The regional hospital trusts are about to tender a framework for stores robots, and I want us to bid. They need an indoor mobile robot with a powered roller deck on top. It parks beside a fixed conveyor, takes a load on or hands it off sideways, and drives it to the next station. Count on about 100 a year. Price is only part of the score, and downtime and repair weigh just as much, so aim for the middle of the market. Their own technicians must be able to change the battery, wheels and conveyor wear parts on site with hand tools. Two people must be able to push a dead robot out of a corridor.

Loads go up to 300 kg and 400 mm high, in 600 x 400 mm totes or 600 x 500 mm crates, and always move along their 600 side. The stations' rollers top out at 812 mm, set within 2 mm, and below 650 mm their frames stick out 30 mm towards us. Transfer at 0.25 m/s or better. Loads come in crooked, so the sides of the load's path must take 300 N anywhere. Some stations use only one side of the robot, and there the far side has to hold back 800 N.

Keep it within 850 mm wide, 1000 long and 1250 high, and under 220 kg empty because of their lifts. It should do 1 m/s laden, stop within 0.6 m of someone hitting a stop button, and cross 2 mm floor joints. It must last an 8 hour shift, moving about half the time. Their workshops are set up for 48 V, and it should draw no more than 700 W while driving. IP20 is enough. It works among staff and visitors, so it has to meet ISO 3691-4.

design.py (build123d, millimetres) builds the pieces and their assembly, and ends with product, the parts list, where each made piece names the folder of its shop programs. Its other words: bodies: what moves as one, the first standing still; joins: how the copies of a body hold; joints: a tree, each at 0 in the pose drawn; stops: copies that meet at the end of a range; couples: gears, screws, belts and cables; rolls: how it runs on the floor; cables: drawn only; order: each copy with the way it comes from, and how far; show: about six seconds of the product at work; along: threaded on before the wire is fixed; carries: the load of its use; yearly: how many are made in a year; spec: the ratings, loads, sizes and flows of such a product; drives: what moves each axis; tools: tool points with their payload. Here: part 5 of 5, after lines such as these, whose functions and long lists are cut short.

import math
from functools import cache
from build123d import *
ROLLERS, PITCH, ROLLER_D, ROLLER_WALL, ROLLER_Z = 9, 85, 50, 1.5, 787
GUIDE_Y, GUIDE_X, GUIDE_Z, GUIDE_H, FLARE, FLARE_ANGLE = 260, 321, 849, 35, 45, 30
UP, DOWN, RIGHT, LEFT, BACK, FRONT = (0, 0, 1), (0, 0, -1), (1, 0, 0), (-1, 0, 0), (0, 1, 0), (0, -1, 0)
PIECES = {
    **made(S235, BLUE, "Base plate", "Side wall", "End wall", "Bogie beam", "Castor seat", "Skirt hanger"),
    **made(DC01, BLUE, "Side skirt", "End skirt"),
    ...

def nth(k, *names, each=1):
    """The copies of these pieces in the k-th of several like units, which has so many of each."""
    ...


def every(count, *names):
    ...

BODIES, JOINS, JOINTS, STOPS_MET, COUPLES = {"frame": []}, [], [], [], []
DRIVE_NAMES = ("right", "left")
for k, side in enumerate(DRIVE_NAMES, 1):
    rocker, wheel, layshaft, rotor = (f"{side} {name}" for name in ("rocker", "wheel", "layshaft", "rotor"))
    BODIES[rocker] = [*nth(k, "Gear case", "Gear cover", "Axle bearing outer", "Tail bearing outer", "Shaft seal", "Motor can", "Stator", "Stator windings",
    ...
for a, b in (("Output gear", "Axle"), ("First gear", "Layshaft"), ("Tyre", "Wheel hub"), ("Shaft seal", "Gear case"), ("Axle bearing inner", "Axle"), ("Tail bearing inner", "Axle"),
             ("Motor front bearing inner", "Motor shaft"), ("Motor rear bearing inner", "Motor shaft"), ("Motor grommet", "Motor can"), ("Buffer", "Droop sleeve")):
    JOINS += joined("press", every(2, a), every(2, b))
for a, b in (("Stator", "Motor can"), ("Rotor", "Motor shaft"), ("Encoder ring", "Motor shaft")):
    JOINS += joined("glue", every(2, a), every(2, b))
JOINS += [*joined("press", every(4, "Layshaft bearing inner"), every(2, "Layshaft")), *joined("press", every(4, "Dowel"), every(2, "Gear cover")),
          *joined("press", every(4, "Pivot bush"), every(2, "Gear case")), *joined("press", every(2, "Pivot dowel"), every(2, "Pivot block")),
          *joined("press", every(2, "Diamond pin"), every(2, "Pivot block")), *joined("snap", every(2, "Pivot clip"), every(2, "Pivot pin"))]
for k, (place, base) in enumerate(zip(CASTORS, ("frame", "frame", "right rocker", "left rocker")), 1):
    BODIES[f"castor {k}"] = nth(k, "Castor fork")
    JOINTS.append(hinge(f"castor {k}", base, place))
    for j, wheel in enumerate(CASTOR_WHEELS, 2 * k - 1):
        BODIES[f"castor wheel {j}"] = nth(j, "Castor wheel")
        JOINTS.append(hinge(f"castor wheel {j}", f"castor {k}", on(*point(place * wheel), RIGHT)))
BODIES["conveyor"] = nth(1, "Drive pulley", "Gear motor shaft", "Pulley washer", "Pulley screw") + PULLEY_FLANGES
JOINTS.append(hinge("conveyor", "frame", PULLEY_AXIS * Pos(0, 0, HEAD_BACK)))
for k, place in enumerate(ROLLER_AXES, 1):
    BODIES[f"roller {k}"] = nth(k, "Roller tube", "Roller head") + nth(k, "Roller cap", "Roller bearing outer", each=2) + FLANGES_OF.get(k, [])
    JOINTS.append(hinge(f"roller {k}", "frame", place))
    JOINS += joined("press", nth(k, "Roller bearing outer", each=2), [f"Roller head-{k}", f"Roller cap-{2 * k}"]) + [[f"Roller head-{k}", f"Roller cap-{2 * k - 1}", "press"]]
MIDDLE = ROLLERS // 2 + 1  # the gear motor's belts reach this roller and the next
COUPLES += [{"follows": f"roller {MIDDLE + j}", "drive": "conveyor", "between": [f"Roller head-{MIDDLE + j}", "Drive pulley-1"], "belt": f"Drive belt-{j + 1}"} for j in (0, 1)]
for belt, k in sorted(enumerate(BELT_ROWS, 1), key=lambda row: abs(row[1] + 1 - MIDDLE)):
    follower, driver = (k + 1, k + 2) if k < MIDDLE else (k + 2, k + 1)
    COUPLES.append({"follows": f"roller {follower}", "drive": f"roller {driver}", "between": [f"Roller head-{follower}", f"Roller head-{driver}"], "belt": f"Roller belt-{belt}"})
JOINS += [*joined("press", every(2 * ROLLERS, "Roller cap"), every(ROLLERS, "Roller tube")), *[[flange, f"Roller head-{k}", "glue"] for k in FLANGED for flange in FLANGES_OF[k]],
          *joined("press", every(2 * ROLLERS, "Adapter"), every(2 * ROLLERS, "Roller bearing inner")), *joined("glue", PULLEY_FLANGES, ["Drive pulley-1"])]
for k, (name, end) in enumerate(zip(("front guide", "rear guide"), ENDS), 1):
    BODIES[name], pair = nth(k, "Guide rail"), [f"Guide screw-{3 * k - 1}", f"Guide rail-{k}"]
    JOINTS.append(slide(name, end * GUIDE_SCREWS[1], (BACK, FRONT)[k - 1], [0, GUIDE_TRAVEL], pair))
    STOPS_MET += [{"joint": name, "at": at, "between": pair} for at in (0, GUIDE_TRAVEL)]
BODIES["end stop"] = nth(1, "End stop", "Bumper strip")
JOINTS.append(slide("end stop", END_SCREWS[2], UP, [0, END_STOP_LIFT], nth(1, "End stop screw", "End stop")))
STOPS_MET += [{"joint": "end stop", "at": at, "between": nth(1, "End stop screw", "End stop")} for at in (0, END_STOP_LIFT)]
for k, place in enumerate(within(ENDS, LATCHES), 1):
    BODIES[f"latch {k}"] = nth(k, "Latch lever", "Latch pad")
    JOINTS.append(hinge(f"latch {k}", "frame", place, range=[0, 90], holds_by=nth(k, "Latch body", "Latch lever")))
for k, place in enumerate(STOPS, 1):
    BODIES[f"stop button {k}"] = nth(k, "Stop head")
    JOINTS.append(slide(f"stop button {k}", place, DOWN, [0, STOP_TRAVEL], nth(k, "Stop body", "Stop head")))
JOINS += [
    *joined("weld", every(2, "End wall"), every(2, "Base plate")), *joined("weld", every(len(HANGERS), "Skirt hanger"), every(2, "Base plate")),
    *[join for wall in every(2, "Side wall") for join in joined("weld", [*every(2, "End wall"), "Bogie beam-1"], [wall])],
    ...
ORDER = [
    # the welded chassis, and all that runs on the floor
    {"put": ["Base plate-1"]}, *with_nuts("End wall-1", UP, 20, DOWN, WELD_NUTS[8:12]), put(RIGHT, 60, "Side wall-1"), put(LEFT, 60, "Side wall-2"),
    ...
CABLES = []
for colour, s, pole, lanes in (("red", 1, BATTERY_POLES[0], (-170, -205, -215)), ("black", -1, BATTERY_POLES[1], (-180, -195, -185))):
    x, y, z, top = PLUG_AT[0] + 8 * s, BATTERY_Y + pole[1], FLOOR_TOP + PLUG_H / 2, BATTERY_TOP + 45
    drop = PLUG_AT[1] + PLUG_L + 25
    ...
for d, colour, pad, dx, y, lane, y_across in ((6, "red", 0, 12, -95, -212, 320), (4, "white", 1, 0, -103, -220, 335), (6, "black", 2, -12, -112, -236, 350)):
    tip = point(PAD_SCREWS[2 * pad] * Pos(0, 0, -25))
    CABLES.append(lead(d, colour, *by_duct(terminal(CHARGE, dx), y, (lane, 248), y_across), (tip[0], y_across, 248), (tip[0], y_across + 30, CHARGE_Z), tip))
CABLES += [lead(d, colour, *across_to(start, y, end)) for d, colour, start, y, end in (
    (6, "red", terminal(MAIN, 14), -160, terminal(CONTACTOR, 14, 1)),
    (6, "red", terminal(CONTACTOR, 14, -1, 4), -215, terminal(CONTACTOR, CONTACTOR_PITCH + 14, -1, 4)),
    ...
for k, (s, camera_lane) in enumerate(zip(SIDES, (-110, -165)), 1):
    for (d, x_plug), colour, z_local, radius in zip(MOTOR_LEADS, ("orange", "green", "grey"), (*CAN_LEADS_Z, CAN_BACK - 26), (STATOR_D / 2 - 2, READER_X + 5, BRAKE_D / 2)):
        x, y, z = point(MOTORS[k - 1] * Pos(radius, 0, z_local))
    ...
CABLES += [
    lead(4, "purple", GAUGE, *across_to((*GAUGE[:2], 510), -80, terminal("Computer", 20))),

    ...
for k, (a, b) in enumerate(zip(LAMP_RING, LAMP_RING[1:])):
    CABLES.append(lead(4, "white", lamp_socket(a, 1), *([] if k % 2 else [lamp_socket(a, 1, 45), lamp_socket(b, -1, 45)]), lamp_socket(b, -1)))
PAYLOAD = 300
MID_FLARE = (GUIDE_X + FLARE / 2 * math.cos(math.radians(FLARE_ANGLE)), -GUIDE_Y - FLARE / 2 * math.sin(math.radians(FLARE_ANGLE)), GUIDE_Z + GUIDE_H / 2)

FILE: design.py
product = {
    "name": "Roller-top mobile robot",
    "yearly": 100,
    "pieces": PIECES,
    "bodies": BODIES,
    "joins": JOINS,
    "joints": JOINTS,
    "stops": STOPS_MET,
    "couples": COUPLES,
    "rolls": {"along": FRONT, "wheels": [*[[f"{side} wheel", f"Tyre-{k}"] for k, side in enumerate(DRIVE_NAMES, 1)], *[[f"castor wheel {k}", f"Castor wheel-{k}"] for k in range(1, 9)]]},
    # Rollers: 7 N m at 115 rpm is 0.3 m/s and 280 N, against 150 N of drag. Their brake is shut except during a transfer, and holds a load with 500 N.
    # A guide rail keeps its full height at the root of each flare. Pressed at a flare's tip with 300 N it sees 177 MPa; the conveyor presses a load on it with 370 N at most.
    # The end stop is raised for good where loads come and go on one side only; lowered, it lets them pass on both.
    "drives": [*[{"joint": f"{side} wheel", "by": nth(k, "Stator", "Rotor"), "rated": 19, "peak": 53, "speed": 900, "brake": True} for k, side in enumerate(DRIVE_NAMES, 1)],
               {"joint": "conveyor", "by": nth(1, "Gear motor", "Gear motor shaft"), "rated": 7, "peak": 14, "speed": 690, "brake": True}],
    "tools": [{"on": f"Roller axle-{MIDDLE}", "at": (0, 0, ROLLER_Z + ROLLER_D / 2), "payload_kg": PAYLOAD}],  # the load lies on seven rollers
    "carries": [{"on": every(ROLLERS, "Roller tube")[1:-1], "newtons": round(9.81 * PAYLOAD)}],
    "cables": CABLES,
    "order": ORDER,
    "show": [{"light": True, "seconds": 0.4}, {"move": {"roll": 700}, "seconds": 2}, {"move": {"conveyor": 1080}, "seconds": 1.6, "steady": True},
             {"move": {"castor 1": 180, "castor 2": 180, "castor 3": 180, "castor 4": 180}, "seconds": 0.5}, {"move": {"roll": 0}, "seconds": 1.8}],
    "spec": {"grams": 185000,
             "volts": 48, "watts": 700, "ip": 20, "run_hours": 8,
             "loads": [{"on": "End stop-1", "newtons": 800, "way": LEFT}, {"on": "Guide rail-1", "newtons": 300, "way": FRONT, "at": (0, -GUIDE_Y, GUIDE_Z + GUIDE_H / 2)},
                       {"on": "Guide rail-1", "newtons": 300, "way": FRONT, "at": MID_FLARE}]},
}
